**Kick-off: twin-rod air cylinders, two versions**

Builders of small assembly machines want an air cylinder that guides its own tool, so that they need no separate slide. We need a flat twin-rod cylinder in two versions: one working at its front end with 90 mm stroke, and one with rods through both ends and 70 mm stroke. Plan on 3,000 of each a year.

**Work**
- Theoretical force at 0.7 MPa: 281 N out and 211 N back for the first version, 211 N each way for the second.
- Tool of 0.5 kg, its weight acting at the front mounting face, square to the stroke, at up to 500 mm/s.
- Units lie flat on a machine plate. Nothing that moves may touch that plate, at any position.
- The user must be able to shorten the stroke by at least 4 mm at the retracted end.
- Five million double strokes without regreasing.

**Environment**
- Indoors, 0 to 60 °C. Filtered, unoiled air at 0.15 to 0.7 MPa; proof pressure 1.05 MPa.

**Size and mass**
- Body section within 60 x 24 mm.
- Overall length, tool excluded: 180 mm retracted for the first version, 310 mm for the second.
- One of each together: 1.4 kg at most.

**Interfaces**
- Two M5 air ports per unit, all in one long side.
- M4 machine screws: two on the centreline, 110 mm apart (first version) or 140 mm (second), and two 48 mm apart across the unit, midway between them. All must go in from above.
- Tool: M4 threads 45 mm apart in the front face, and 40 mm apart in the top and bottom of the moving end.
- Customers' 4 mm round magnetic position switches, held in the body and adjustable along it.

**Cost**
- Factory cost of 110 euros for one of each. Processes and suppliers are open.

# The design

**What the numbers ask for**

At 0.7 MPa, 281 N needs 281 / 0.7 = 401 mm² of piston. The return force of 211 N needs 301 mm², so the rods may take 100 mm² of it.

The hard load case is the 90 mm version fully out, with half the tool's weight, 2.45 N, on the end of each rod. The other is the end of a stroke: 0.5 kg of tool plus the slide arrives at 0.5 m/s with the air still pushing.

**Two small bores instead of one large one**

One piston of 401 mm² is 22.6 mm across. In a height of 24 mm that leaves 0.7 mm of wall above and below, with no room for a retaining groove, and it still needs guide rods beside it.

Two 16 mm bores give 2 x 201 = 402 mm². With 8 mm rods, 302 mm² remains for the return. The rods that push are then the rods that guide. At 25 mm pitch the bores leave a 9 mm web for the centre mounting screws and the stop screw. The section comes to 54 x 22 mm, and both versions share it.

**Guiding a tool far from its bearing**

Fully out, the tool face stands 107 mm in front of the body, and the middle of the front bearing lies 17.5 mm inside it. The lever is 124.5 mm.

A plain bush would carry the load, but its wear shows at the tool. The second bearing is only 24.6 mm further back, so wear at the bush is multiplied by (124.5 + 24.6) / 24.6 = 6.1. I choose standard 8 x 15 x 24 ball bushes, rated at 274 N.

Two per rod in the first version would add 24 mm, making 162 mm retracted into 186 mm, over the limit of 180 mm, and they cost more. So the piston is the second bearing, on a split nylon ring of 15.95 mm. The tool puts 2.45 x 124.5 / 24.6 = 12.4 N on that ring and 14.9 N on the bush; with plate and rod the bush sees under 20 N. The second version has a bush at both ends of each rod.

An 8 mm rod bends 0.05 mm at the tool; a 6 mm rod would bend 0.14 mm. The rods are bearing steel, because balls run on them: turned, induction hardened between soft ends, ground and chromed to 7.99 mm.

The body's floor is 1 mm thicker than its roof, so the end plate stands 1.5 mm above the machine plate. An even section of the same height would give it 1 mm. Bending and fits take about 0.3 mm of that, and 0.14 mm of wear on the nylon ring would use up the other 0.7 mm. However worn the ring, the 15.6 mm piston meets the bore after 0.2 mm, so the plate sinks at most 0.2 x 124.5 / 24.6 = 1.0 mm, or 1.2 mm with bending and the other fits.

**Fitting a 15 mm bush into a 16 mm bore**

Each bush sits in a turned 6061 rod cover with the dust seal outside it and the rod seal inside. The body opens to a 16.7 mm seat there. The cover's barrel is 16.67 mm, so its wall is (16.67 - 15) / 2 = 0.835 mm. An O-ring groove 0.8 mm deep would cut nearly through it, so the groove goes into the body's seat.

Covers are held by 17 mm circlips, and the air presses them outward against these. Threaded covers would need more wall. Cones of 30 degrees lead the piston seals and the rear covers' O-rings past the steps.

**Air to both pistons from one side**

Each M5 port is drilled on as a 3 mm passage through the web, so one fitting feeds both bores. In the first version the front port meets the cover's barrel. A gallery of 17.8 mm leads the air round it to a 15 mm nose. The tightest place is the mouth of the passage, π x 3 x 0.565 = 5.3 mm². At full speed the far piston moves 151 mm² x 0.5 m/s through it, or 14 m/s. In the second version the port opens beside the nose and needs no gallery.

**Stopping at 500 mm/s**

An M5 bolt with a pad stands in the web, and the returning plate lands on it. Unscrewing it trims the stroke by 5 mm and leaves 6 mm of thread in the body. The second version has one at each end.

The heavier slide, about 0.32 kg, and the tool bring 0.5 x 0.82 x 0.5² = 0.10 J. On a hard acetal pad 3.5 mm thick that makes about 3 kN. Polyurethane of 90 Shore A, at a modulus near 50 MPa, gives 814 N/mm and a peak of 211 + √(211² + 2 x 814 x 102) = 670 N. It yields 0.8 mm.

Polyurethane bumpers in the covers end the first version's outward stroke. At the other stroke ends they stand 0.3 mm clear and help once the pad yields.

**Two half rods for the second version**

One rod 262.6 mm long would have to hold its piston by a pin or by rings in grooves. Instead, two like halves meet inside the piston. An M4 stud draws their shoulders onto the piston and a 2 mm magnet holder. One part then fills four places.

**Processes for 3,000 of each**

- **Bodies:** 3,000 x (145 + 170) mm is 945 m of profile a year, which pays for one extrusion die. Milling the section from solid costs more per piece, and die casting needs a tool for each length. The material is 6063-T6, sawn, milled, honed and hard anodised. End faces, slot ends and screw holes get chamfers of 0.2 to 0.3 mm. The edges that stay square, mainly where screw holes cut into the slots and sides, are brushed before anodising. The section carries three slots for the switches.
- **End plates:** free-cutting steel, sawn from flat bar and milled. Two seats bored in one set-up hold the rods at 25 mm pitch.
- **Pistons, covers and magnet holders:** turned from 6061 bar.
- **Wear rings, bumpers and pads:** small mouldings. The pads are moulded onto their bolts, which are cold headed.
- **Labels:** die-cut polyester film.
- **Bought:** bushes, seals, O-rings, ring magnets, circlips, screws, studs, nuts and washers. Nitrile seals suit 0 to 60 °C, and lithium grease at assembly replaces oil in the air.

The units carry no cables. Hoses and switch leads belong to the machine.

**Building and servicing it**

1. Grease the bores and place the O-rings in the seats.
2. Build each piston onto its rod, and slide the rods in from the front.
3. Pass the complete rod covers over the rods and fit the circlips. Close the first version with its rear covers.
4. Screw in the stop bolts.
5. Fit the plates and tighten their screws with the plate run home, each rod held by its flats.
6. Set the stroke and test for leaks and starting pressure.

For service, the plate, stop bolt and circlips come off, and each rod cover leaves with its bush and seals.

**Check against the brief**

- **Force:** met; 281 N out and 211 N back, and 211 N each way.
- **Strokes:** met; 90 and 70 mm, with 5 mm of trim.
- **Clear of the machine plate:** to be tested. The end plate has 1.5 mm. Bending takes 0.05 mm and the ring's nominal play 0.025 x 124.5 / 24.6 = 0.13 mm; with all fits I estimate 0.3 mm, or 1.2 mm with the ring worn out.
- **Tool at 500 mm/s:** to be tested, above all the pads when trimmed and at 60 °C.
- **Five million double strokes:** to be tested. By load the bushes last (274 / 20)³ x 50 = 129,000 km and need 900 km, but the single filling of grease, the seals, pads and nylon rings are unproven.
- **Temperature and 0.15 MPa starting:** to be tested.
- **Proof pressure:** to be tested. The body's thinnest wall round the air, 0.88 mm beside a switch slot, sees about 1.05 x 9.15 / 0.88 = 11 MPa.
- **Section:** met; 54 x 22.1 mm with the label.
- **Length:** met; 162 mm, or 167 mm fully trimmed, and 274 mm.
- **Mass:** met; I estimate 1.30 kg for the two, against 1.4 kg. Even with bodies, rods and plates taken as undrilled, 0.63 + 0.31 + 0.20 kg, plus 0.10 kg of bushes and about 0.11 kg for the rest, it is 1.35 kg.
- **Ports, mounting screws, tool threads and room for switches:** met; the switching points are to be tested. Low-head screws are needed on the centreline, under a switch slot. Only that slot is free from end to end; the side screws interrupt the other two.
- **Cost:** not costed; a priced parts list has to be set against the 110 euros before release. The shared profile, the single bush per rod in the first version and the common half rod serve it.

Weak spots:
- The nylon ring is a real bearing, and its wear shows about five times over at the tool. Worn out, it lets the plate sink by up to 1.2 mm, which leaves 0.3 mm under it.
- The seats at the two ends of a body are cut in two set-ups, so the second version's bushes depend on how well these agree. The misalignment that they can bear has yet to be worked out and put on the drawing as a tolerance.
- The 9 mm gap behind a closed plate can pinch a finger, so the machine must guard it.

design.py (build123d, millimetres) builds the pieces and their assembly, and ends with product, the parts list, where each made piece names the folder of its shop programs. Its other words: bodies: what moves as one, the first standing still; joins: how the copies of a body hold; joints: a tree, each at 0 in the pose drawn; flexible: thin and springy; stops: copies that meet at the end of a range; order: each copy with the way it comes from, and how far; show: about six seconds of the product at work; stands: false if it is held, hung or bolted down; mounted: what a wall, door or bench holds; yearly: how many are made in a year; spec: the ratings, loads, sizes and flows of such a product; drives: what moves each axis; tools: tool points with their payload.

FILE: design.py
"""Twin-rod air cylinders with linear ball bushes, 16 mm bore: a single-ended unit and a through-rod unit."""
import math

from build123d import *


# Threads and edges
M4, M4_PITCH, M4_CORE, M4_CLEAR = 4, 0.7, 3.3, 4.5
M5, M5_PITCH, M5_CORE = 5, 0.8, 4.2
TAP_LEAD = 1.2  # drilled hole beyond a thread
DRILL_POINT = 140
SINK = 0.2  # countersink at the mouth of a hole
EDGE = 0.3  # lead-in and edge chamfer
SMALL_EDGE = 0.2

# Strokes
SINGLE_STROKE, THROUGH_STROKE = 90, 70
CLOSED_GAP = 9  # plate to body, with the plate on its stopper

# Body: one extruded section in two lengths
BODY_W, BODY_H, BODY_R = 54, 22, 0.5
FLOOR_EXTRA = 1  # the floor is thicker than the roof by this, to keep the end plates clear of the machine plate
SINGLE_L, THROUGH_L = 145, 170
BORE = 16
ROD_PITCH = 25
AXIS_Z = (BODY_H + FLOOR_EXTRA) / 2
ROD_YS = (-ROD_PITCH / 2, ROD_PITCH / 2)
SLOT_D, SLOT_NECK, SLOT_SUNK, SLOT_LIP_R = 4.3, 3, 2.3, 0.25  # C-slot for 4 mm round cylinder switches
SLOT_SPAN = 18
SLOT_YS = ((ROD_PITCH - SLOT_SPAN) / 2, (ROD_PITCH + SLOT_SPAN) / 2)  # in the top, either side of the far bore; a third slot runs along the far side
MOUTH_D = 17  # a rear cover's O-ring passes the mouth and its circlip groove unsqueezed
SEAT_D, REAR_SEAT_D = 16.7, 16.5  # for the rod covers and the rear covers, H7; a piston seal passes the seat and its port unsqueezed
LEAD_ANGLE = 30  # of every cone and ramp that a seal passes
CLIP_GROOVE_D, CLIP_GROOVE_W, CLIP_MARGIN = 17.8, 1.1, 1.5  # DIN 472, 17 x 1
CLIP_T = 1
COVER_SUNK = CLIP_MARGIN + CLIP_T  # the air holds each cover out against its circlip
COVER_PLAY = 0.2  # a cover's flange to the cone that it stops on, so that the circlip always enters
MOUNT_CBORE, SIDE_CBORE_DEPTH = 7.5, 4.5  # for ISO 4762 M4 screws
CENTRE_CBORE_DEPTH = 7.4  # for DIN 7984 M4 screws, whose low heads lie under the inner switch slot
MOUNT_FIRST = 15
SINGLE_MOUNT_SPAN, THROUGH_MOUNT_SPAN = 110, 140
MOUNT_ACROSS = 48
FRONT_PORT, REAR_PORT, THROUGH_PORT = 24, 9, 40  # M5 x 0.8 air ports for fittings to ISO 16030, from the nearer end
SINGLE_PORTS = (FRONT_PORT, SINGLE_L - REAR_PORT)
THROUGH_PORTS = (THROUGH_PORT, THROUGH_L - THROUGH_PORT)
PORT_THREAD = 9  # tapped right through the wall
PORT_ROOM = M5 / 2 + 0.5  # a rod cover's fit ends this far before its port, and the bore begins at least this far behind it
PASSAGE_D = 3  # from the port through the web to the far bore

# End plate
PLATE_W, PLATE_H, PLATE_T = 53, 20, 8
PLATE_SLOT_W, PLATE_SLOT_DEPTH = 6.2, 1  # from each end to its rod
ROD_SEAT_DEPTH = 2.3  # two seats of 8 H7, bored in one set-up, give the rods their pitch
PLATE_CBORE, PLATE_CBORE_DEPTH = 8, 4.2  # for ISO 4762 M4 screws
FACE_HOLE_SPAN = 45  # M4, for the tool
EDGE_HOLE_SPAN, EDGE_THREAD = 40, 6  # M4, for the tool

# Bought parts
ROD_D = 8
BUSH_D, BUSH_L = 15, 24  # standard linear ball bush LM8UU, for a housing of 15 H7
BUSH_GROOVE_D, BUSH_GROOVE_W, BUSH_GROOVE_SPAN = 14.3, 1.1, 17.5
DUST_SEAL_D, DUST_SEAL_L = BUSH_D, 3  # it shares the bush's bore
ROD_SEAL_D, ROD_SEAL_L = 12, 2.2
PISTON_SEAL_ID, PISTON_SEAL_L = 11, 2.1
LIP_SQUEEZE = 0.2  # a free lip stands this far into what it presses on
MAGNET_D, MAGNET_ID, MAGNET_L = 15, 10, 2
CLIP_LUG, CLIP_B, CLIP_HOLE, CLIP_GAP = 3.9, 2.1, 1.7, 4.3  # DIN 472, 17 x 1
SEAT_RING, COVER_RING, PISTON_RING = (16.5, 1), (14.5, 1), (6, 1)  # O-rings, bore and cord
SQUEEZE, GROOVE_WIDTH = 0.2, 1.4  # of an O-ring's cord
SCREW_L = 10
CAP_HEAD_D, CAP_HEAD_H, CAP_KEY, CAP_KEY_DEPTH = 7, 4, 3, 2.2  # ISO 4762 M4
BUTTON_D, BUTTON_H, BUTTON_RIM, BUTTON_TOP_D, BUTTON_KEY, BUTTON_KEY_DEPTH = 7.6, 2.2, 0.35, 3.2, 2.5, 1.5  # ISO 7380 M4
STUD_L, STUD_KEY, STUD_KEY_DEPTH = 16, 2, 2.5  # ISO 4026 M4
WASHER_D, WASHER_ID, WASHER_T = 12, 4.3, 1  # ISO 7093 M4
NUT_AF, NUT_H = 8, 2.5  # ISO 4035 M5

# Bumpers, of the same polyurethane as the stopper tips
BUMPER_D, BUMPER_ID, BUMPER_L, BUMPER_SUNK = 12.6, 8.6, 2, 1
BUMPER_GAP = 0.3  # to the piston while a plate touches its stopper: the bumpers take their share as the stopper gives
BARB, BARB_LAND, BARB_PLAY = 0.3, 0.2, 0.1  # a bumper snaps into an undercut by this barb
BARB_L = BARB + BARB_LAND
UNDERCUT_W = BARB_L + BARB_PLAY
VENT_W, VENT_DEPTH, VENTS = 1.2, 0.5, 4  # let air reach the whole piston while it rests on the bumper

# Pistons
PISTON_D, PISTON_BORE = 15.6, 6
LAND, SEAL_GROOVE_W = 1, 2.6
WEAR_D, WEAR_T, WEAR_L, WEAR_SPLIT = BORE - 0.05, 1, 2.8, 1.2  # a close fit: the wear ring is each rod's second bearing
WEAR_GROOVE_D, WEAR_GROOVE_W = WEAR_D - 2 * WEAR_T, 3
WEAR_GROOVE_AT = 2 * LAND + SEAL_GROOVE_W
HEAD_L = WEAR_GROOVE_AT + WEAR_GROOVE_W + LAND
MAGNET_PLAY = 0.2
HUB_D, HUB_L = MAGNET_ID - MAGNET_PLAY, MAGNET_L + MAGNET_PLAY
PISTON_L = HEAD_L + HUB_L
PISTON_RING_AT = 2  # the groove in its bore
HOLDER_L = 2
PACK_L = PISTON_L + HOLDER_L  # clamped between the halves of a through rod

# Covers
FLANGE_D, FLANGE_L, REAR_FLANGE_L = MOUTH_D - 0.05, 3.5, 0.9
COVER_FIT = 0.03  # g6 after anodising
COVER_D, REAR_COVER_D = SEAT_D - COVER_FIT, REAR_SEAT_D - COVER_FIT
REAR_RING_LAND = 0.8  # O-ring groove to the end of the barrel
NOSE_D = 15  # air passes round the nose
ROD_HOLE = 8.4
BUSH_FLOOR, BUSH_WALL = DUST_SEAL_L + BUSH_L, 1
SHORT_BARREL, LONG_BARREL = BUSH_FLOOR + BUSH_WALL, THROUGH_PORT - PORT_ROOM - COVER_SUNK
SEAL_BACK = 4.5  # the rod seal's heel to the end of the nose
SHORT_COVER_L = SHORT_BARREL + SEAL_BACK
SINGLE_PISTON = COVER_SUNK + SHORT_COVER_L - BUMPER_SUNK + BUMPER_L  # places along a unit, from its front face
THROUGH_PISTON = (THROUGH_L - THROUGH_STROKE - PACK_L) / 2
LONG_COVER_L = THROUGH_PISTON - BUMPER_GAP - BUMPER_L + BUMPER_SUNK - COVER_SUNK
REAR_COVER_L, REAR_WALL = 4, 1.5  # the wall lies under the pocket for the piston screw's head
REAR_BUMPER_FLOOR = SINGLE_L - COVER_SUNK - (SINGLE_PISTON + SINGLE_STROKE + PISTON_L + WASHER_T + BUMPER_GAP + BUMPER_L)

# Ends of the bodies, with their depths from the end face
MOUTH_DEPTH, REAR_MOUTH_DEPTH = COVER_SUNK + FLANGE_L + COVER_PLAY, COVER_SUNK + REAR_FLANGE_L + COVER_PLAY
SEAT_RING_AT = 8  # a rod cover is a thin sleeve round its bush, so its O-ring lies in a groove of the seat
GALLERY_D = 17.8  # leads the air from the front port round the short cover's barrel to its nose
GALLERY_FROM, GALLERY_TO = FRONT_PORT - PORT_ROOM, COVER_SUNK + SHORT_BARREL + 1.5
GALLERY_LAND = 0.5  # on to the cone for the piston seal
SHORT_END = dict(seat_d=SEAT_D, mouth_depth=MOUTH_DEPTH, seat_depth=GALLERY_TO + GALLERY_LAND, ring=True, gallery=True)
LONG_END = dict(seat_d=SEAT_D, mouth_depth=MOUTH_DEPTH, seat_depth=THROUGH_PORT + PORT_ROOM, ring=True)
REAR_END = dict(seat_d=REAR_SEAT_D, mouth_depth=REAR_MOUTH_DEPTH, seat_depth=COVER_SUNK + REAR_COVER_L + COVER_PLAY)  # the pistons go in from the front, so no seal passes the rear port

# Rods
CHROME = 0.01
ROD_GROUND = ROD_D - 0.01 - 2 * CHROME  # 8 g6 after plating
FLATS_AF, FLATS_L = 6, 6.5  # they stand out of the plate, and hold the rod while its screws are tightened
SEAL_LEAD = 0.4  # lead-in for the seals
ROD_THREAD = 11
SPIGOT_D, SPIGOT_SHORT = PISTON_BORE - 0.02, 0.5  # spigots end short, so that the screw or stud clamps the piston
SINGLE_SPIGOT, THROUGH_SPIGOT = PISTON_L - SPIGOT_SHORT, (PACK_L - SPIGOT_SHORT) / 2
SINGLE_TIP = -(CLOSED_GAP + SINGLE_STROKE + ROD_SEAT_DEPTH)
THROUGH_TIP = -(CLOSED_GAP + THROUGH_STROKE + ROD_SEAT_DEPTH)
SINGLE_ROD_L, THROUGH_ROD_L = SINGLE_PISTON - SINGLE_TIP, THROUGH_PISTON - THROUGH_TIP  # to the shoulder

# Stopper
STOPPER_Z = AXIS_Z - 5
BOLT_AF, BOLT_HEAD = 9, 2
TRIM, TRIM_GRIP = 5, 6  # how far a stopper shortens the stroke, and the thread that it then keeps in the body
TIP_CAP_D, TIP_CAP_L, TIP_DRAFT = 8.6, 3.5, 1  # polyurethane of 90 Shore A, moulded onto the primed head, which carries its whole face
TIP_KEY_D, TIP_KEY_L = 4, 0.5  # a dimple in the head keys it
BOLT_OUT = CLOSED_GAP - TIP_CAP_L - BOLT_HEAD  # body to the underside of the head
BOLT_L = BOLT_OUT + TRIM + TRIM_GRIP
STOPPER_THREAD = TRIM + TRIM_GRIP + 2 * M5_PITCH  # with the tap's lead; the tap drill runs on into the nearest mounting hole

# Label, left blank
LABEL_L, LABEL_W, LABEL_T, LABEL_R = 30, 10, 0.1, 1
LABEL_AT = (20, -18.5)

# Where the through-rod unit lies beside the single-ended one
THROUGH_AT, THROUGH_TURN = (-31, -101, 0), -1

LOW = (Align.CENTER, Align.CENTER, Align.MIN)
HIGH = (Align.CENTER, Align.CENTER, Align.MAX)


def ring_groove(ring):
    """Depth and width of the groove for an O-ring."""
    return ring[1] * (1 - SQUEEZE), ring[1] * GROOVE_WIDTH


def point_length(d):
    return d / 2 / math.tan(math.radians(DRILL_POINT / 2))


def half_section(*points):
    """Half of a round piece's section, from (radius, z) corners."""
    with BuildSketch(Plane.XZ) as section:
        Polygon(*points, align=None)
    return section.sketch


def tapped_hole(d, core, thread, drilled=None):
    """A tapped hole, down from z = 0: blind, or drilled on to the axis of another hole."""
    deep = drilled or thread + TAP_LEAD
    with BuildPart() as hole:
        revolve(half_section((0, 0), (d / 2 + SINK, 0), (d / 2, -SINK), (d / 2, -thread), (core / 2, -thread), (core / 2, -deep),
                             (0, -deep - (0 if drilled else point_length(core)))), Axis.Z)
    return hole.part


def cone_length(step):
    """The length of a lead-in that rises by step."""
    return step / math.tan(math.radians(LEAD_ANGLE))


def cover_seat(seat_d, mouth_depth, seat_depth, ring=False, gallery=False):
    """The end of a bore, down from z = 0: mouth with its circlip groove, cone, seat with any O-ring groove and air gallery, and cone to the bore."""
    mouth, seat, bore, groove, wall = MOUTH_D / 2, seat_d / 2, BORE / 2, CLIP_GROOVE_D / 2, CLIP_MARGIN + CLIP_GROOVE_W
    end = seat_depth + cone_length(seat - bore)
    with BuildPart() as room:
        revolve(half_section((0, 0), (mouth + EDGE, 0), (mouth, -EDGE), (mouth, -CLIP_MARGIN), (groove, -CLIP_MARGIN), (groove, -wall), (mouth, -wall),
                             (mouth, -mouth_depth), (seat, -mouth_depth - cone_length(mouth - seat)), (seat, -seat_depth), (bore, -end), (0, -end)), Axis.Z)
        if ring:
            depth, width = ring_groove(SEAT_RING)
            with Locations((0, 0, -SEAT_RING_AT)):
                Cylinder(seat + depth, width, align=HIGH)
        if gallery:
            with Locations((0, 0, -GALLERY_FROM)):
                Cylinder(GALLERY_D / 2, GALLERY_TO - GALLERY_FROM, align=HIGH)
    return room.part


def body_outline():
    """The outside of the extruded section, with its three switch slots; x is the width and y the height."""
    with BuildSketch() as outline:
        with Locations((0, BODY_H / 2)):
            RectangleRounded(BODY_W, BODY_H, BODY_R)
        with Locations(*[Location((y, BODY_H - SLOT_SUNK)) for y in SLOT_YS], Location((BODY_W / 2 - SLOT_SUNK, AXIS_Z), -90)):
            Circle(SLOT_D / 2, mode=Mode.SUBTRACT)
            Rectangle(SLOT_NECK, SLOT_D, align=(Align.CENTER, Align.MIN), mode=Mode.SUBTRACT)
        lips = [v for v in outline.vertices() if (math.isclose(v.Y, BODY_H) and abs(v.X) < BODY_W / 2 - 2 * BODY_R)
                or (math.isclose(v.X, BODY_W / 2) and abs(v.Y - AXIS_Z) < SLOT_NECK)]
        fillet(lips, SLOT_LIP_R)
    return outline.sketch


def mount_holes(span):
    """The two centre holes and the two side holes, as (x, y)."""
    return [(MOUNT_FIRST, 0), (MOUNT_FIRST + span, 0)], [(MOUNT_FIRST + span / 2, s * MOUNT_ACROSS / 2) for s in (-1, 1)]


def bevelled_room(length):
    """A block 1 mm larger than a body all round, whose bevels take EDGE off the outer edges of the body's end faces."""
    with BuildPart() as room:
        with Locations((length / 2, 0, BODY_H / 2)):
            Box(length + 2, BODY_W + 2, BODY_H + 2)
        rims = room.edges().group_by(Axis.X)
        chamfer(rims[0] + rims[-1], 2 + EDGE)
    return room.part


def break_mouth(d):
    """Inside a BuildPart: a small countersink at the mouth of a round cut, down from z = 0."""
    Cone(d / 2 - SINK, d / 2 + SINK, 2 * SINK, align=HIGH, mode=Mode.SUBTRACT)


def body(length, depths, ports, mount_span, stoppers):
    """A body along +x from its front face. depths: of the front and the rear end; stoppers: at one end or both."""
    ends = [Plane((0, 0, 0), z_dir=(-1, 0, 0)), Plane((length, 0, 0), z_dir=(1, 0, 0))]
    centre_holes, side_holes = mount_holes(mount_span)
    port, stopper = tapped_hole(M5, M5_CORE, PORT_THREAD, (BODY_W - ROD_PITCH) / 2), tapped_hole(M5, M5_CORE, STOPPER_THREAD, MOUNT_FIRST)
    outline, seats = body_outline(), [cover_seat(**end) for end in depths]
    room, slots = bevelled_room(length), [*[(y, BODY_H - SLOT_SUNK) for y in SLOT_YS], (BODY_W / 2 - SLOT_SUNK, AXIS_Z)]
    with BuildPart() as part:
        with BuildSketch(Plane.YZ):
            add(outline)
            with Locations(*[(y, AXIS_Z) for y in ROD_YS]):
                Circle(BORE / 2, mode=Mode.SUBTRACT)
        extrude(amount=length)
        add(room, mode=Mode.INTERSECT)
        with Locations(*[Pos(0, y, z) * end.location for end in ends for y, z in slots]):
            break_mouth(SLOT_D)
        for end, seat in zip(ends, seats):
            with Locations(*[Pos(0, y, AXIS_Z) * end.location for y in ROD_YS]):
                add(seat, mode=Mode.SUBTRACT)
        with Locations(*[Pos(0, 0, STOPPER_Z) * end.location for end in ends[:stoppers]]):
            add(stopper, mode=Mode.SUBTRACT)
        for holes, depth in ((centre_holes, CENTRE_CBORE_DEPTH), (side_holes, SIDE_CBORE_DEPTH)):
            with Locations(*[(x, y, BODY_H) for x, y in holes]):
                CounterBoreHole(M4_CLEAR / 2, MOUNT_CBORE / 2, depth)
                break_mouth(MOUNT_CBORE)
        with Locations(*side_holes):
            Cylinder(MOUNT_CBORE / 2, SIDE_CBORE_DEPTH, align=LOW, mode=Mode.SUBTRACT)
        for holes, d in ((centre_holes, M4_CLEAR), (side_holes, MOUNT_CBORE)):
            with Locations(*[Location((x, y, 0), (180, 0, 0)) for x, y in holes]):
                break_mouth(d)
        with Locations(*[Location((x, -BODY_W / 2, AXIS_Z), (90, 0, 0)) for x in ports]):
            add(port, mode=Mode.SUBTRACT)
            Cylinder(PASSAGE_D / 2, (BODY_W + ROD_PITCH) / 2, align=HIGH, mode=Mode.SUBTRACT)
    return part.part


def make_single_body():
    return body(SINGLE_L, (SHORT_END, REAR_END), SINGLE_PORTS, SINGLE_MOUNT_SPAN, 1)


def make_through_body():
    return body(THROUGH_L, (LONG_END, LONG_END), THROUGH_PORTS, THROUGH_MOUNT_SPAN, 2)


def make_end_plate():
    """The tool face is z = PLATE_T; the slotted back lies on z = 0."""
    edge_hole = tapped_hole(M4, M4_CORE, EDGE_THREAD)
    with BuildPart() as plate:
        Box(PLATE_W, PLATE_H, PLATE_T, align=LOW)
        levels = plate.edges().group_by(Axis.Z)
        chamfer(levels[0] + levels[-1], EDGE)
        with Locations(Rot(180, 0, 0)):
            with GridLocations(ROD_PITCH, 0, 2, 1):
                CounterSinkHole(ROD_D / 2, ROD_D / 2 + EDGE, ROD_SEAT_DEPTH, 90)
        with PolarLocations(ROD_PITCH / 2, 2):
            Box(PLATE_W / 2, PLATE_SLOT_W, PLATE_SLOT_DEPTH, align=(Align.MIN, Align.CENTER, Align.MIN), mode=Mode.SUBTRACT)
        with Locations((0, 0, PLATE_T)):
            with GridLocations(ROD_PITCH, 0, 2, 1):
                CounterBoreHole(M4_CLEAR / 2, PLATE_CBORE / 2, PLATE_CBORE_DEPTH)
            with GridLocations(FACE_HOLE_SPAN, 0, 2, 1):
                CounterSinkHole(M4 / 2, M4 / 2 + SINK, counter_sink_angle=90)
        with Locations(*[Location((0, s * PLATE_H / 2, PLATE_T / 2), (-s * 90, 0, 0)) for s in (-1, 1)]):
            with GridLocations(EDGE_HOLE_SPAN, 0, 2, 1):
                add(edge_hole, mode=Mode.SUBTRACT)
    return plate.part


def groove_cut(d, z, width, outside):
    """Inside a BuildPart: a groove round the z axis with its floor at diameter d."""
    with BuildPart(mode=Mode.PRIVATE) as groove:
        revolve(half_section((d / 2, z), (outside / 2, z), (outside / 2, z + width), (d / 2, z + width)), Axis.Z)
    add(groove.part, mode=Mode.SUBTRACT)


def bumper_seat(top, floor):
    """Inside a BuildPart: the undercut recess for a bumper, from z = top down to z = floor."""
    with Locations((0, 0, top)):
        Hole(BUMPER_D / 2, top - floor)
    groove_cut(BUMPER_D + 2 * BARB, floor, UNDERCUT_W, BUMPER_ID)


def rod(length, spigot):
    """The plate end is z = 0; the spigot for the piston stands on the shoulder. Both ends are tapped, and the flats run out in ramps that lift the seals' lips."""
    r, s, top, lead = ROD_GROUND / 2, SPIGOT_D / 2, length + spigot, cone_length(SEAL_LEAD)
    flat, hole = FLATS_AF / 2, tapped_hole(M4, M4_CORE, ROD_THREAD)
    with BuildPart() as part:
        revolve(half_section((0, 0), (r - SEAL_LEAD, 0), (r, lead), (r, length), (s, length), (s, top - lead), (s - SEAL_LEAD, top), (0, top)), Axis.Z)
        with Locations(Location((0, 0, 0), (180, 0, 0)), (0, 0, top)):
            add(hole, mode=Mode.SUBTRACT)
        with BuildSketch(Plane.YZ):
            Polygon((flat, 0), (ROD_D, 0), (ROD_D, FLATS_L + cone_length(ROD_D - flat)), (flat, FLATS_L), align=None)
            mirror(about=Plane.YZ)
        extrude(amount=ROD_D, both=True, mode=Mode.SUBTRACT)
    return part.part


def make_piston_rod():
    return rod(SINGLE_ROD_L, SINGLE_SPIGOT)


def make_through_rod():
    """One of two like halves. Both spigots enter the piston's bore, and a stud draws their shoulders onto piston and magnet holder."""
    return rod(THROUGH_ROD_L, THROUGH_SPIGOT)


def cover_flange(flange, r):
    """The corners of a cover's flange, and of its cone down to a barrel of radius r."""
    rim = FLANGE_D / 2
    return [(rim - SMALL_EDGE, 0), (rim, SMALL_EDGE), (rim, flange), (r, flange + cone_length(rim - r))]


def rod_cover(barrel, length):
    """The outer face is z = 0. It holds the dust seal and the ball bush, and in its nose the rod seal and a bumper. A cone leads the barrel through the seat's O-ring."""
    r, nose, bush = COVER_D / 2, NOSE_D / 2, BUSH_D / 2
    with BuildPart() as cover:
        revolve(half_section(*cover_flange(FLANGE_L, r), (r, barrel), (nose, barrel + cone_length(r - nose)), (nose, length - EDGE), (nose - EDGE, length),
                             (ROD_HOLE / 2, length), (ROD_HOLE / 2, BUSH_FLOOR), (bush, BUSH_FLOOR), (bush, EDGE), (bush + EDGE, 0)), Axis.Z)
        groove_cut(ROD_SEAL_D, length - SEAL_BACK, SEAL_GROOVE_W, ROD_D)
        bumper_seat(length, length - BUMPER_SUNK)
    return cover.part


def make_short_rod_cover():
    return rod_cover(SHORT_BARREL, SHORT_COVER_L)


def make_long_rod_cover():
    return rod_cover(LONG_BARREL, LONG_COVER_L)


def make_rear_cover():
    """The outer face is z = 0."""
    r = REAR_COVER_D / 2
    depth, width = ring_groove(COVER_RING)
    with BuildPart() as cover:
        revolve(half_section((0, 0), *cover_flange(REAR_FLANGE_L, r), (r, REAR_COVER_L - SMALL_EDGE), (r - SMALL_EDGE, REAR_COVER_L), (0, REAR_COVER_L)), Axis.Z)
        groove_cut(REAR_SEAT_D - 2 * depth, REAR_COVER_L - REAR_RING_LAND - width, width, REAR_SEAT_D)
        with Locations((0, 0, REAR_COVER_L)):
            Hole(BUMPER_ID / 2, REAR_COVER_L - REAR_WALL)
        bumper_seat(REAR_COVER_L, REAR_BUMPER_FLOOR)
    return cover.part


def make_piston():
    """The face z = 0 lies on the rod's shoulder; seal and wear ring follow, then the hub for the magnet."""
    r, hub, bore = PISTON_D / 2, HUB_D / 2, PISTON_BORE / 2
    depth, width = ring_groove(PISTON_RING)
    with BuildPart() as piston:
        revolve(half_section((bore, SMALL_EDGE), (bore + SMALL_EDGE, 0), (r - EDGE, 0), (r, EDGE), (r, HEAD_L - EDGE), (r - EDGE, HEAD_L), (hub, HEAD_L),
                             (hub, PISTON_L - SMALL_EDGE), (hub - SMALL_EDGE, PISTON_L), (bore + SMALL_EDGE, PISTON_L), (bore, PISTON_L - SMALL_EDGE)), Axis.Z)
        groove_cut(PISTON_SEAL_ID, LAND, SEAL_GROOVE_W, BORE)
        groove_cut(WEAR_GROOVE_D, WEAR_GROOVE_AT, WEAR_GROOVE_W, BORE)
        groove_cut(PISTON_BORE + 2 * depth, PISTON_RING_AT, width, M4)
    return piston.part


def make_magnet_holder():
    """Closes the magnet's seat on a through rod, between the piston's hub and the shoulder of the rear half."""
    with BuildPart() as holder:
        Cylinder(PISTON_D / 2, HOLDER_L, align=LOW)
        chamfer(holder.edges().filter_by(GeomType.CIRCLE), EDGE)
        Hole(PISTON_BORE / 2)
        chamfer(holder.edges().filter_by(GeomType.CIRCLE).group_by(SortBy.RADIUS)[0], SMALL_EDGE)
    return holder.part


def make_wear_ring():
    with BuildPart() as ring:
        with BuildSketch():
            Circle(WEAR_D / 2)
            Circle(WEAR_GROOVE_D / 2, mode=Mode.SUBTRACT)
            Rectangle(WEAR_SPLIT, WEAR_D, align=(Align.CENTER, Align.MIN), mode=Mode.SUBTRACT)
        extrude(amount=WEAR_L)
    return ring.part


def make_bumper():
    """The piston strikes the face z = 0."""
    r, shoulder = BUMPER_D / 2, BUMPER_L - BARB_L
    with BuildPart() as bumper:
        revolve(half_section((BUMPER_ID / 2, 0), (r, 0), (r, shoulder), (r + BARB, shoulder), (r + BARB, BUMPER_L - BARB), (r, BUMPER_L), (BUMPER_ID / 2, BUMPER_L)), Axis.Z)
        with PolarLocations((BUMPER_D + BUMPER_ID) / 4, VENTS, 45):
            Box(BUMPER_D - BUMPER_ID, VENT_W, VENT_DEPTH, align=LOW, mode=Mode.SUBTRACT)
    return bumper.part


def shank(d, length):
    """A threaded shank, down from z = 0, with its point."""
    with BuildPart() as part:
        Cylinder(d / 2, length, align=HIGH)
        chamfer(part.edges().sort_by(Axis.Z)[0], 0.12 * d)
    return part.part


def make_stopper_bolt():
    with BuildPart() as bolt:
        with BuildSketch():
            RegularPolygon(BOLT_AF / 2, 6, major_radius=False)
        extrude(amount=BOLT_HEAD)
        add(shank(M5, BOLT_L))
        with Locations((0, 0, BOLT_HEAD)):
            Cone(TIP_KEY_D / 2 - TIP_KEY_L, TIP_KEY_D / 2, TIP_KEY_L, align=HIGH, mode=Mode.SUBTRACT)
    return bolt.part


def make_stopper_tip():
    """The cap stands on z = 0, the key points down."""
    with BuildPart() as tip:
        Cone(TIP_CAP_D / 2, TIP_CAP_D / 2 - TIP_CAP_L * math.tan(math.radians(TIP_DRAFT)), TIP_CAP_L, align=LOW)
        fillet(tip.edges().sort_by(Axis.Z)[-1], EDGE)
        Cone(TIP_KEY_D / 2 - TIP_KEY_L, TIP_KEY_D / 2, TIP_KEY_L, align=HIGH)
    return tip.part


def make_label():
    with BuildPart() as label:
        with BuildSketch():
            RectangleRounded(LABEL_L, LABEL_W, LABEL_R)
        extrude(amount=LABEL_T)
    return label.part


def make_ball_bush():
    with BuildPart() as bush:
        Cylinder(BUSH_D / 2, BUSH_L, align=LOW)
        chamfer(bush.edges().filter_by(GeomType.CIRCLE), EDGE)
        Hole(ROD_D / 2)
        for z in ((BUSH_L - BUSH_GROOVE_SPAN) / 2, (BUSH_L + BUSH_GROOVE_SPAN) / 2 - BUSH_GROOVE_W):
            groove_cut(BUSH_GROOVE_D, z, BUSH_GROOVE_W, BORE)
    return bush.part


def make_dust_seal():
    """The scraping lip points outward, to z = 0."""
    r, out = ROD_D / 2, (DUST_SEAL_D + LIP_SQUEEZE) / 2
    with BuildPart() as seal:
        revolve(half_section((r - LIP_SQUEEZE, 0.2), (r + 0.4, 0.2), (r + 1.2, 1.4), (r + 1.6, 1.4), (r + 1.6, 0), (out, 0), (out, DUST_SEAL_L - EDGE),
                             (out - EDGE, DUST_SEAL_L), (r + 0.6, DUST_SEAL_L), (r + 0.4, 1.6), (r - LIP_SQUEEZE, 0.6)), Axis.Z)
    return seal.part


def make_rod_seal():
    """A U-cup: the heel lies on z = 0, the lips open toward the piston."""
    r, out, h = ROD_D / 2, ROD_SEAL_D / 2, ROD_SEAL_L
    middle = (r + out) / 2
    with BuildPart() as seal:
        revolve(half_section((r + 0.1, 0), (out - 0.1, 0), (out - 0.1, 0.4 * h), (out + LIP_SQUEEZE, 0.85 * h), (out - 0.2, h), (middle + 0.4, h), (middle, 0.5 * h),
                             (middle - 0.4, h), (r + 0.2, h), (r - LIP_SQUEEZE, 0.85 * h), (r + 0.1, 0.4 * h)), Axis.Z)
    return seal.part


def make_piston_seal():
    """Double-acting, of figure-eight section, about z = 0."""
    inner, outer, lobe = PISTON_SEAL_ID / 2 - LIP_SQUEEZE, BORE / 2 + LIP_SQUEEZE, PISTON_SEAL_L / 2
    with BuildPart() as seal:
        with BuildSketch(Plane.XZ):
            with Locations((inner + lobe, 0), (outer - lobe, 0)):
                Circle(lobe)
        revolve(axis=Axis.Z)
    return seal.part


def o_ring(ring):
    with BuildPart() as part:
        Torus((ring[0] + ring[1]) / 2, ring[1] / 2)
    return part.part


def make_seat_o_ring():
    return o_ring(SEAT_RING)


def make_cover_o_ring():
    return o_ring(COVER_RING)


def make_piston_o_ring():
    return o_ring(PISTON_RING)


def make_ring_magnet():
    with BuildPart() as magnet:
        Cylinder(MAGNET_D / 2, MAGNET_L, align=LOW)
        Hole(MAGNET_ID / 2)
        fillet(magnet.edges().filter_by(GeomType.CIRCLE), SMALL_EDGE)
    return magnet.part


def make_circlip():
    """Sprung into its groove, with the gap at -y."""
    outer = CLIP_GROOVE_D / 2
    reach, across = outer - CLIP_LUG + CLIP_HOLE, CLIP_GAP / 2 + CLIP_HOLE
    turn = math.asin(across / reach)
    with BuildPart() as ring:
        with BuildSketch() as flat:
            Circle(outer + CLIP_B)
            with Locations((0, -0.2 * CLIP_B)):
                Circle(outer - 0.8 * CLIP_B, mode=Mode.SUBTRACT)
            with Locations(Location((0, 0, 0), (0, 0, math.degrees(turn)))):
                with Locations((-CLIP_GAP / 4, -outer)):
                    Rectangle(2 * CLIP_HOLE + CLIP_GAP / 2, 2 * CLIP_LUG)
            mirror(about=Plane.YZ)
            Circle(outer, mode=Mode.INTERSECT)
            Rectangle(CLIP_GAP, 2 * outer, align=(Align.CENTER, Align.MAX), mode=Mode.SUBTRACT)
            fillet(flat.vertices(), 0.2 * CLIP_B)
            with Locations(*[(side * across, -reach * math.cos(turn)) for side in (-1, 1)]):
                Circle(CLIP_HOLE / 2, mode=Mode.SUBTRACT)
        extrude(amount=CLIP_T)
    return ring.part


def key_socket(af, top, depth):
    """Inside a BuildPart: a hexagon socket, down from z = top."""
    with BuildSketch(Plane.XY.offset(top), mode=Mode.PRIVATE) as socket:
        RegularPolygon(af / 2, 6, major_radius=False)
    extrude(socket.sketch, amount=-depth, mode=Mode.SUBTRACT)


def make_plate_screw():
    with BuildPart() as screw:
        Cylinder(CAP_HEAD_D / 2, CAP_HEAD_H, align=LOW)
        chamfer(screw.edges().sort_by(Axis.Z)[-1], EDGE)
        add(shank(M4, SCREW_L))
        key_socket(CAP_KEY, CAP_HEAD_H, CAP_KEY_DEPTH)
    return screw.part


def make_piston_screw():
    rim, crown = (BUTTON_D / 2, BUTTON_RIM), (BUTTON_TOP_D / 2, BUTTON_H)
    with BuildPart() as screw:
        with BuildSketch(Plane.XZ):
            with BuildLine():
                Polyline(crown, (0, BUTTON_H), (0, 0), (BUTTON_D / 2, 0), rim)
                RadiusArc(rim, crown, -M4)
            make_face()
        revolve(axis=Axis.Z)
        add(shank(M4, SCREW_L))
        key_socket(BUTTON_KEY, BUTTON_H, BUTTON_KEY_DEPTH)
    return screw.part


def make_rod_stud():
    with BuildPart() as stud:
        add(shank(M4, STUD_L))
        key_socket(STUD_KEY, 0, STUD_KEY_DEPTH)
    return stud.part


def make_piston_washer():
    with BuildPart() as washer:
        Cylinder(WASHER_D / 2, WASHER_T, align=LOW)
        Hole(WASHER_ID / 2)
    return washer.part


def make_lock_nut():
    flat, corner = NUT_AF / 2, NUT_AF / math.sqrt(3)
    drop = (corner - flat) * math.tan(math.radians(30))
    with BuildPart() as nut:
        with BuildSketch():
            RegularPolygon(flat, 6, major_radius=False)
        extrude(amount=NUT_H)
        revolve(half_section((0, 0), (flat, 0), (corner, drop), (corner, NUT_H - drop), (flat, NUT_H), (0, NUT_H)), Axis.Z, mode=Mode.INTERSECT)
        Hole(M5 / 2)
    return nut.part


# Places. A unit's frame has its origin at the foot of the front face, and x toward the rear.
SINGLE = Location((0, 0, 0))
THROUGH = Location(THROUGH_AT, (0, 0, THROUGH_TURN))


def along(unit, x, y, way, z=AXIS_Z):
    """A place on a unit whose own z points to the rear (way 1) or the front (-1), with its y up."""
    return unit * Plane((x, y, z), x_dir=(0, way, 0), z_dir=(way, 0, 0)).location


def on_rods(unit, x, way):
    return [along(unit, x, y, way) for y in ROD_YS]


def shifted(places, z):
    return [place * Pos(0, 0, z) for place in places]


def turned(places):
    return [place * Rot(0, 180, 0) for place in places]

SHORT_COVERS = on_rods(SINGLE, COVER_SUNK, 1)
REAR_COVERS = on_rods(SINGLE, SINGLE_L - COVER_SUNK, -1)
LONG_COVERS = on_rods(THROUGH, COVER_SUNK, 1) + on_rods(THROUGH, THROUGH_L - COVER_SUNK, -1)
ROD_COVERS = SHORT_COVERS + LONG_COVERS
SINGLE_PISTONS, THROUGH_PISTONS = on_rods(SINGLE, SINGLE_PISTON, 1), on_rods(THROUGH, THROUGH_PISTON, 1)
PISTONS = SINGLE_PISTONS + THROUGH_PISTONS
PISTON_RODS = on_rods(SINGLE, SINGLE_TIP, 1)
THROUGH_RODS = on_rods(THROUGH, THROUGH_TIP, 1) + on_rods(THROUGH, THROUGH_L + CLOSED_GAP + ROD_SEAT_DEPTH, -1)
PLATES = [along(SINGLE, -CLOSED_GAP - SINGLE_STROKE, 0, -1), along(THROUGH, -CLOSED_GAP - THROUGH_STROKE, 0, -1), along(THROUGH, THROUGH_L + CLOSED_GAP, 0, 1)]
STOPPERS = [along(SINGLE, 0, 0, -1, STOPPER_Z), along(THROUGH, 0, 0, -1, STOPPER_Z), along(THROUGH, THROUGH_L, 0, 1, STOPPER_Z)]
NOSES = shifted(SHORT_COVERS, SHORT_COVER_L) + shifted(LONG_COVERS, LONG_COVER_L)
BUMPER_FLOORS = shifted(NOSES, -BUMPER_SUNK) + shifted(REAR_COVERS, REAR_BUMPER_FLOOR)
RING_LANDS = shifted(REAR_COVERS, REAR_COVER_L - REAR_RING_LAND)
SEAT_GROOVES = shifted(ROD_COVERS, SEAT_RING_AT - COVER_SUNK)

if __name__ == "__main__":
    plate, piston_rod, through_rod, piston, holder = make_end_plate(), make_piston_rod(), make_through_rod(), make_piston(), make_magnet_holder()
    short_cover, long_cover, rear_cover = make_short_rod_cover(), make_long_rod_cover(), make_rear_cover()
    wear_ring, bumper, bolt, tip, label = make_wear_ring(), make_bumper(), make_stopper_bolt(), make_stopper_tip(), make_label()
    bush, dust_seal, rod_seal, piston_seal = make_ball_bush(), make_dust_seal(), make_rod_seal(), make_piston_seal()
    seat_ring, cover_ring, piston_ring, magnet, circlip = make_seat_o_ring(), make_cover_o_ring(), make_piston_o_ring(), make_ring_magnet(), make_circlip()
    plate_screw, piston_screw, stud, washer, nut = make_plate_screw(), make_piston_screw(), make_rod_stud(), make_piston_washer(), make_lock_nut()
    assembly = Compound(children=[
        SINGLE * make_single_body(),  # Single body-1
        THROUGH * make_through_body(),  # Through body-1
        *[place * plate for place in PLATES],  # End plate
        *[place * piston_rod for place in PISTON_RODS],  # Piston rod
        *[place * through_rod for place in THROUGH_RODS],  # Through rod
        *[place * piston for place in PISTONS],  # Piston
        *[place * holder for place in shifted(THROUGH_PISTONS, PISTON_L)],  # Magnet holder
        *[place * stud for place in shifted(THROUGH_PISTONS, (PACK_L + STUD_L) / 2)],  # Rod stud
        *[place * magnet for place in shifted(PISTONS, HEAD_L)],  # Ring magnet
        *[place * piston_seal for place in shifted(PISTONS, LAND + SEAL_GROOVE_W / 2)],  # Piston seal
        *[place * wear_ring for place in shifted(PISTONS, WEAR_GROOVE_AT + (WEAR_GROOVE_W - WEAR_L) / 2)],  # Wear ring
        *[place * piston_ring for place in shifted(PISTONS, PISTON_RING_AT + ring_groove(PISTON_RING)[1] / 2)],  # Piston O-ring
        *[place * bumper for place in turned(shifted(BUMPER_FLOORS, BUMPER_L))],  # Bumper
        *[place * washer for place in shifted(SINGLE_PISTONS, PISTON_L)],  # Piston washer
        *[place * piston_screw for place in shifted(SINGLE_PISTONS, PISTON_L + WASHER_T)],  # Piston screw
        *[place * short_cover for place in SHORT_COVERS],  # Short rod cover
        *[place * long_cover for place in LONG_COVERS],  # Long rod cover
        *[place * rear_cover for place in REAR_COVERS],  # Rear cover
        *[place * bush for place in shifted(ROD_COVERS, DUST_SEAL_L)],  # Ball bush
        *[place * dust_seal for place in ROD_COVERS],  # Dust seal
        *[place * rod_seal for place in shifted(NOSES, -SEAL_BACK)],  # Rod seal
        *[place * seat_ring for place in shifted(SEAT_GROOVES, ring_groove(SEAT_RING)[1] / 2)],  # Seat O-ring
        *[place * cover_ring for place in shifted(RING_LANDS, -ring_groove(COVER_RING)[1] / 2)],  # Cover O-ring
        *[place * circlip for place in shifted(ROD_COVERS + REAR_COVERS, -CLIP_T)],  # Circlip
        *[place * bolt for place in shifted(STOPPERS, BOLT_OUT)],  # Stopper bolt
        *[place * tip for place in shifted(STOPPERS, BOLT_OUT + BOLT_HEAD)],  # Stopper tip
        *[place * nut for place in STOPPERS],  # Lock nut
        *[place * plate_screw for place in turned(shifted(PISTON_RODS + THROUGH_RODS, ROD_SEAT_DEPTH + PLATE_CBORE_DEPTH - PLATE_T))],  # Plate screw
        *[unit * Pos(*LABEL_AT, BODY_H) * label for unit in (SINGLE, THROUGH)],  # Label
    ])


def copies(piece, *numbers):
    return [f"{piece}-{n}" for n in numbers]


def point(place):
    return [round(v, 3) for v in place.position]


def heading(place, way=1):
    """The direction of a place's own z."""
    return [round(way * v, 6) for v in place.z_axis.direction]


def put(names, place, way, travel):
    """A step of assembly: the pieces come in along the place's z, from its way side."""
    return {"put": names, "from": heading(place, way), "travel": travel}


def sprung(name):
    # Outer seals and rings are stretched over their piece, and inner ones are folded into their grooves
    return {"put": [name], "in_place": "opened"}


def piston_group(n):
    return {"group": f"piston {n}", "steps": [{"put": [f"Piston-{n}"]}, *[sprung(f"{ring}-{n}") for ring in ("Piston O-ring", "Piston seal", "Wear ring")],
                                              put([f"Ring magnet-{n}"], PISTONS[n - 1], 1, 15)]}


def single_rod_groups(n):
    place = PISTONS[n - 1]
    return [piston_group(n),
            {"group": f"rod {n}", "steps": [{"put": [f"Piston rod-{n}"]}, put([f"@piston {n}"], place, 1, 25),
                                            put([f"Piston washer-{n}"], place, 1, 10), put([f"Piston screw-{n}"], place, 1, 20)]}]


def through_rod_groups(k):
    n = k + 2
    place = PISTONS[n - 1]
    return [piston_group(n),
            {"group": f"rear half {k}", "steps": [{"put": [f"Through rod-{n}"]}, put([f"Magnet holder-{k}"], place, -1, 15)]},
            {"group": f"rod {n}", "steps": [{"put": [f"Through rod-{k}"]}, put([f"Rod stud-{k}"], place, 1, 20), put([f"@piston {n}"], place, 1, 25),
                                            put([f"@rear half {k}"], place, 1, 20)]}]


def rod_cover_group(n):
    """Rod cover n with its seals and bush: 1 and 2 are short, 3 to 6 long."""
    place = ROD_COVERS[n - 1]
    return {"group": f"cover {n}", "steps": [{"put": [ROD_COVER_NAMES[n - 1]]}, sprung(f"Rod seal-{n}"), put([f"Bumper-{n}"], place, 1, 10),
                                             put([f"Ball bush-{n}"], place, -1, 35), put([f"Dust seal-{n}"], place, -1, 10)]}


def rear_cover_group(n):
    return {"group": f"cover {n + 6}", "steps": [{"put": [f"Rear cover-{n}"]}, sprung(f"Cover O-ring-{n}"), put([f"Bumper-{n + 6}"], REAR_COVERS[n - 1], 1, 10)]}


def close_bore(n):
    # The circlip is squeezed with pliers on its way in
    place = (ROD_COVERS + REAR_COVERS)[n - 1]
    return [put([f"@cover {n}"], place, -1, 145), put([f"Circlip-{n}"], place, -1, 115)]


def fit_end(n):
    """Stopper n and plate n. The seats give the pitch; the screws are tightened with the plate run home and each rod held by its flats."""
    place = STOPPERS[n - 1]
    return [{"group": f"stopper {n}", "steps": [{"put": [f"Stopper bolt-{n}"]}, put([f"Stopper tip-{n}"], place, 1, 10), put([f"Lock nut-{n}"], place, -1, 20)]},
            put([f"@stopper {n}"], place, 1, 115), put([f"End plate-{n}"], place, 1, 20), put(copies("Plate screw", 2 * n - 1, 2 * n), place, 1, 20)]


def pistons_of(*numbers):
    return [name for piece in ("Piston", "Ring magnet", "Piston seal", "Wear ring", "Piston O-ring") for name in copies(piece, *numbers)]


def made(folder, material, finish, **more):
    return {"folder": folder, "material": material, "finish": finish, **more}


def m5_thread(male, start, end):
    return {"male": male, "d": M5, "pitch": M5_PITCH, "from": start, "to": end}


def stroke_trim(n, **more):
    """Stopper n screws out of the body: by TRIM to set the stroke, or altogether to change it. Its nut locks it."""
    # The nut is slackened before the bolt is turned, and comes out with it
    return {"name": f"stroke trim {n}", "type": "screw", "on": "frame", "moves": f"stopper {n}", "at": point(STOPPERS[n - 1]), "axis": heading(STOPPERS[n - 1]),
            "pitch": M5_PITCH, "range": [0, 360 * BOLT_L / M5_PITCH], "comes_out": True, "holds_by": [f"Lock nut-{n}", f"Stopper bolt-{n}"], **more}


def air_way(unit, x):
    """From the port at x, round the near cover's nose, to the far end of the passage through the web."""
    return {"of": "air", "bar": WORKING_BAR, "in": point(unit * Pos(x, 1 - BODY_W / 2, AXIS_Z)), "out": point(unit * Pos(x, (ROD_PITCH - BORE) / 2 - 1, AXIS_Z))}


def nitrile(name, grams):
    return {"bought": name, "material": "rubber NBR", "finish": "black rubber", "grams": grams}


def o_ring_entry(ring):
    return {"bought": f"ORING {ring[0]}x{ring[1]}", "material": "rubber NBR"}


ROD_COVER_NAMES = copies("Short rod cover", 1, 2) + copies("Long rod cover", 1, 2, 3, 4)
FRONT_STOPPER_THREAD = m5_thread(False, [0, 0, STOPPER_Z], [STOPPER_THREAD, 0, STOPPER_Z])
REAR_STOPPER_THREAD = m5_thread(False, [THROUGH_L, 0, STOPPER_Z], [THROUGH_L - STOPPER_THREAD, 0, STOPPER_Z])
SLIDE_SPEED = 500
WORKING_BAR, PROOF_BAR = 7, 10.5
PUSH = round(WORKING_BAR / 10 * 2 * math.pi * BORE ** 2 / 4)  # 281 N
PULL = round(WORKING_BAR / 10 * 2 * math.pi * (BORE ** 2 - ROD_D ** 2) / 4)  # 211 N
PAYLOAD_KG = 0.5

# Supply: filtered air at 1.5 to 7 bar, from an outside five-port valve to the two M5 ports of each unit.
# The rear port drives the front plate out and the front port draws it in. There is no electric part;
# the user slides position switches into the slots, where the piston's magnet works them.
# The bores are honed, and bores, seals and ball bushes get lithium grease at assembly, so the air needs no oil.
# The gap between plate and body pinches: the machine that carries a unit guards it, and dumps the air to stop.
product = {
    "name": "Twin-rod air cylinders, single-ended and through-rod",
    "yearly": 3000,
    "pieces": {
        "Single body": made("single_body", "aluminium 6063-T6", "anodised aluminium", threads=[FRONT_STOPPER_THREAD]),
        "Through body": made("through_body", "aluminium 6063-T6", "anodised aluminium", threads=[FRONT_STOPPER_THREAD, REAR_STOPPER_THREAD]),
        "End plate": made("end_plate", "free-cutting steel 11SMnPb30", "blackened steel"),
        "Piston rod": made("piston_rod", "bearing steel 100Cr6", "chrome"),
        "Through rod": made("through_rod", "bearing steel 100Cr6", "chrome"),
        "Piston": made("piston", "aluminium 6061-T6", "aluminium"),
        "Magnet holder": made("magnet_holder", "aluminium 6061-T6", "aluminium"),
        "Wear ring": made("wear_ring", "PA6", "white plastic", flexible=True),
        "Bumper": made("bumper", "TPU", "#d8b45a plastic"),
        "Short rod cover": made("short_rod_cover", "aluminium 6061-T6", "black anodised aluminium"),
        "Long rod cover": made("long_rod_cover", "aluminium 6061-T6", "black anodised aluminium"),
        "Rear cover": made("rear_cover", "aluminium 6061-T6", "black anodised aluminium"),
        "Stopper bolt": made("stopper_bolt", "cold-heading steel C10C", "blackened steel", threads=[m5_thread(True, [0, 0, -M5_PITCH], [0, 0, -BOLT_L])]),
        "Stopper tip": made("stopper_tip", "TPU", "black plastic"),
        "Label": made("label", "PET", "white plastic"),
        "Ball bush": {"bought": "linear ball bush 8 x 15 x 24, standard, 274 N", "material": "bearing steel", "finish": "ground steel", "grams": 16},
        "Dust seal": nitrile("rod wiper 8 x 15 x 3, NBR with steel insert", 0.9),
        "Rod seal": nitrile("pneumatic rod seal 8 x 12 x 2.2, NBR u-cup, 10 bar", 0.15),
        "Piston seal": nitrile("pneumatic piston seal 16 x 11 x 2.1, NBR, double-acting, 10 bar", 0.25),
        "Seat O-ring": o_ring_entry(SEAT_RING),
        "Cover O-ring": o_ring_entry(COVER_RING),
        "Piston O-ring": o_ring_entry(PISTON_RING),
        "Ring magnet": {"bought": "ring magnet 15 x 10 x 2, magnetised along, neodymium", "material": "neodymium magnet", "finish": "nickel", "grams": 1.5},
        "Circlip": {"bought": "bore circlip DIN 472 17 x 1, groove 17.8 x 1.1", "material": "spring steel", "finish": "blackened spring steel", "grams": 0.65, "flexible": True},
        "Plate screw": {"bought": f"ISO4762 M4x{SCREW_L}", "finish": "blackened steel"},
        "Piston screw": {"bought": f"ISO7380 M4x{SCREW_L}"},
        "Rod stud": {"bought": f"ISO4026 M4x{STUD_L}"},
        "Piston washer": {"bought": "large washer ISO7093 M4, 12 x 1, stainless steel", "material": "stainless steel 304", "finish": "stainless steel", "grams": 0.8},
        "Lock nut": {"bought": "ISO4035 M5", "finish": "blackened steel"},
    },
    "bodies": {
        "frame": ["Single body-1", "Through body-1"],  # the two units are not joined; each is bolted to its own machine
        **{f"stopper {n}": [f"Stopper bolt-{n}", f"Stopper tip-{n}"] for n in (1, 2, 3)},
        "single slide": ["End plate-1", *[name for piece in ("Piston rod", "Piston washer", "Piston screw", "Plate screw") for name in copies(piece, 1, 2)], *pistons_of(1, 2)],
        "through slide": [*copies("End plate", 2, 3), *copies("Through rod", 1, 2, 3, 4), *copies("Rod stud", 1, 2), *copies("Magnet holder", 1, 2), *pistons_of(3, 4),
                          *copies("Plate screw", 3, 4, 5, 6)],
    },
    "joins": [
        # Thread locker: piston screws and the halves of a through rod are tightened to 1.5 N m, and plate screws to 2.5 N m
        *[[f"Piston screw-{n}", f"Piston rod-{n}", "glue"] for n in (1, 2)],
        *[[f"Rod stud-{n}", half, "glue"] for n in (1, 2) for half in copies("Through rod", n, n + 2)],
        *[[f"Plate screw-{n}", name, "glue"] for n, name in enumerate(copies("Piston rod", 1, 2) + copies("Through rod", 1, 2, 3, 4), 1)],
        *[[f"Stopper tip-{n}", f"Stopper bolt-{n}", "overmould"] for n in (1, 2, 3)],
        *[[f"Bumper-{n}", cover, "snap"] for n, cover in enumerate(ROD_COVER_NAMES + copies("Rear cover", 1, 2), 1)],
        *[[f"Dust seal-{n}", cover, "press"] for n, cover in enumerate(ROD_COVER_NAMES, 1)],
        *[[f"Circlip-{n}", "Through body-1" if 3 <= n <= 6 else "Single body-1", "snap"] for n in range(1, 9)],  # each springs out into its groove
        ["Label-1", "Single body-1", "glue"], ["Label-2", "Through body-1", "glue"],
    ],
    "joints": [
        {"name": "single stroke", "type": "slide", "on": "frame", "moves": "single slide", "at": point(SINGLE_PISTONS[0]), "axis": heading(SINGLE_PISTONS[0]), "range": [0, SINGLE_STROKE]},
        {"name": "through stroke", "type": "slide", "on": "frame", "moves": "through slide", "at": point(THROUGH_PISTONS[0]), "axis": heading(THROUGH_PISTONS[0]), "range": [0, THROUGH_STROKE]},
        stroke_trim(1), stroke_trim(2), stroke_trim(3, after={"through stroke": THROUGH_STROKE}),
    ],
    "stops": [
        {"joint": "single stroke", "at": 0, "between": ["Piston-1", "Bumper-1"]},  # both pistons land together
        {"joint": "single stroke", "at": SINGLE_STROKE, "between": ["End plate-1", "Stopper tip-1"]},
        {"joint": "through stroke", "at": 0, "between": ["End plate-3", "Stopper tip-3"]},
        {"joint": "through stroke", "at": THROUGH_STROKE, "between": ["End plate-2", "Stopper tip-2"]},
    ],
    # Both pistons of a unit drive it, and air gives no overload: rated is the pull and peak the push at 7 bar
    "drives": [
        {"joint": "single stroke", "by": ["Single body-1", "Piston-1"], "rated": PULL, "peak": PUSH, "speed": SLIDE_SPEED},
        {"joint": "through stroke", "by": ["Through body-1", "Piston-3"], "rated": PULL, "peak": PULL, "speed": SLIDE_SPEED},
    ],
    "tools": [{"on": f"End plate-{n}", "at": point(PLATES[n - 1] * Pos(0, 0, PLATE_T)), "payload_kg": PAYLOAD_KG} for n in (1, 2)],
    "order": [
        {"put": ["Single body-1"]}, *[sprung(f"Seat O-ring-{n}") for n in (1, 2)],
        *single_rod_groups(1), *single_rod_groups(2), *[put([f"@rod {n}"], PISTONS[n - 1], -1, 60) for n in (1, 2)],
        rod_cover_group(1), rod_cover_group(2), rear_cover_group(1), rear_cover_group(2), *[step for n in (1, 2, 7, 8) for step in close_bore(n)],
        *fit_end(1), put(["Label-1"], SINGLE, 1, 10),
        put(["Through body-1"], THROUGH, 1, 40), *[sprung(f"Seat O-ring-{n}") for n in (3, 4, 5, 6)],
        *through_rod_groups(1), *through_rod_groups(2), *[put([f"@rod {n}"], PISTONS[n - 1], -1, 200) for n in (3, 4)],
        *[rod_cover_group(n) for n in (3, 4, 5, 6)], *[step for n in (3, 4, 5, 6) for step in close_bore(n)],
        *fit_end(2), *fit_end(3), put(["Label-2"], THROUGH, 1, 10),
    ],
    "show": [
        {"move": {"single stroke": SINGLE_STROKE}, "seconds": 0.9},
        {"move": {"through stroke": THROUGH_STROKE}, "seconds": 0.7},
        {"move": {"single stroke": 0}, "seconds": 0.9},
        {"move": {"through stroke": 0}, "seconds": 0.7},
        *[{"move": {"single stroke": SINGLE_STROKE, "through stroke": THROUGH_STROKE}, "seconds": 0.7},
          {"move": {"single stroke": 0, "through stroke": 0}, "seconds": 0.7}] * 2,
    ],
    "stands": False,
    "mounted": ["Single body-1", "Through body-1"],
    "spec": {
        "grams": 1300,
        "mates": [["Single body-1", "M5"], ["Through body-1", "M5"], ["End plate-1", "M4"]],
        "loads": [{"in": "Single body-1", "bar": PROOF_BAR}, {"in": "Through body-1", "bar": PROOF_BAR},
                  {"joint": "single stroke", "newtons": PUSH}, {"joint": "through stroke", "newtons": PULL},
                  *[{"on": f"End plate-{n}", "newtons": round(9.81 * PAYLOAD_KG), "way": [0, 0, -1]} for n in (1, 2)]],
        "flows": [air_way(unit, x) for unit, ports in ((SINGLE, SINGLE_PORTS), (THROUGH, THROUGH_PORTS)) for x in ports],
    },
}
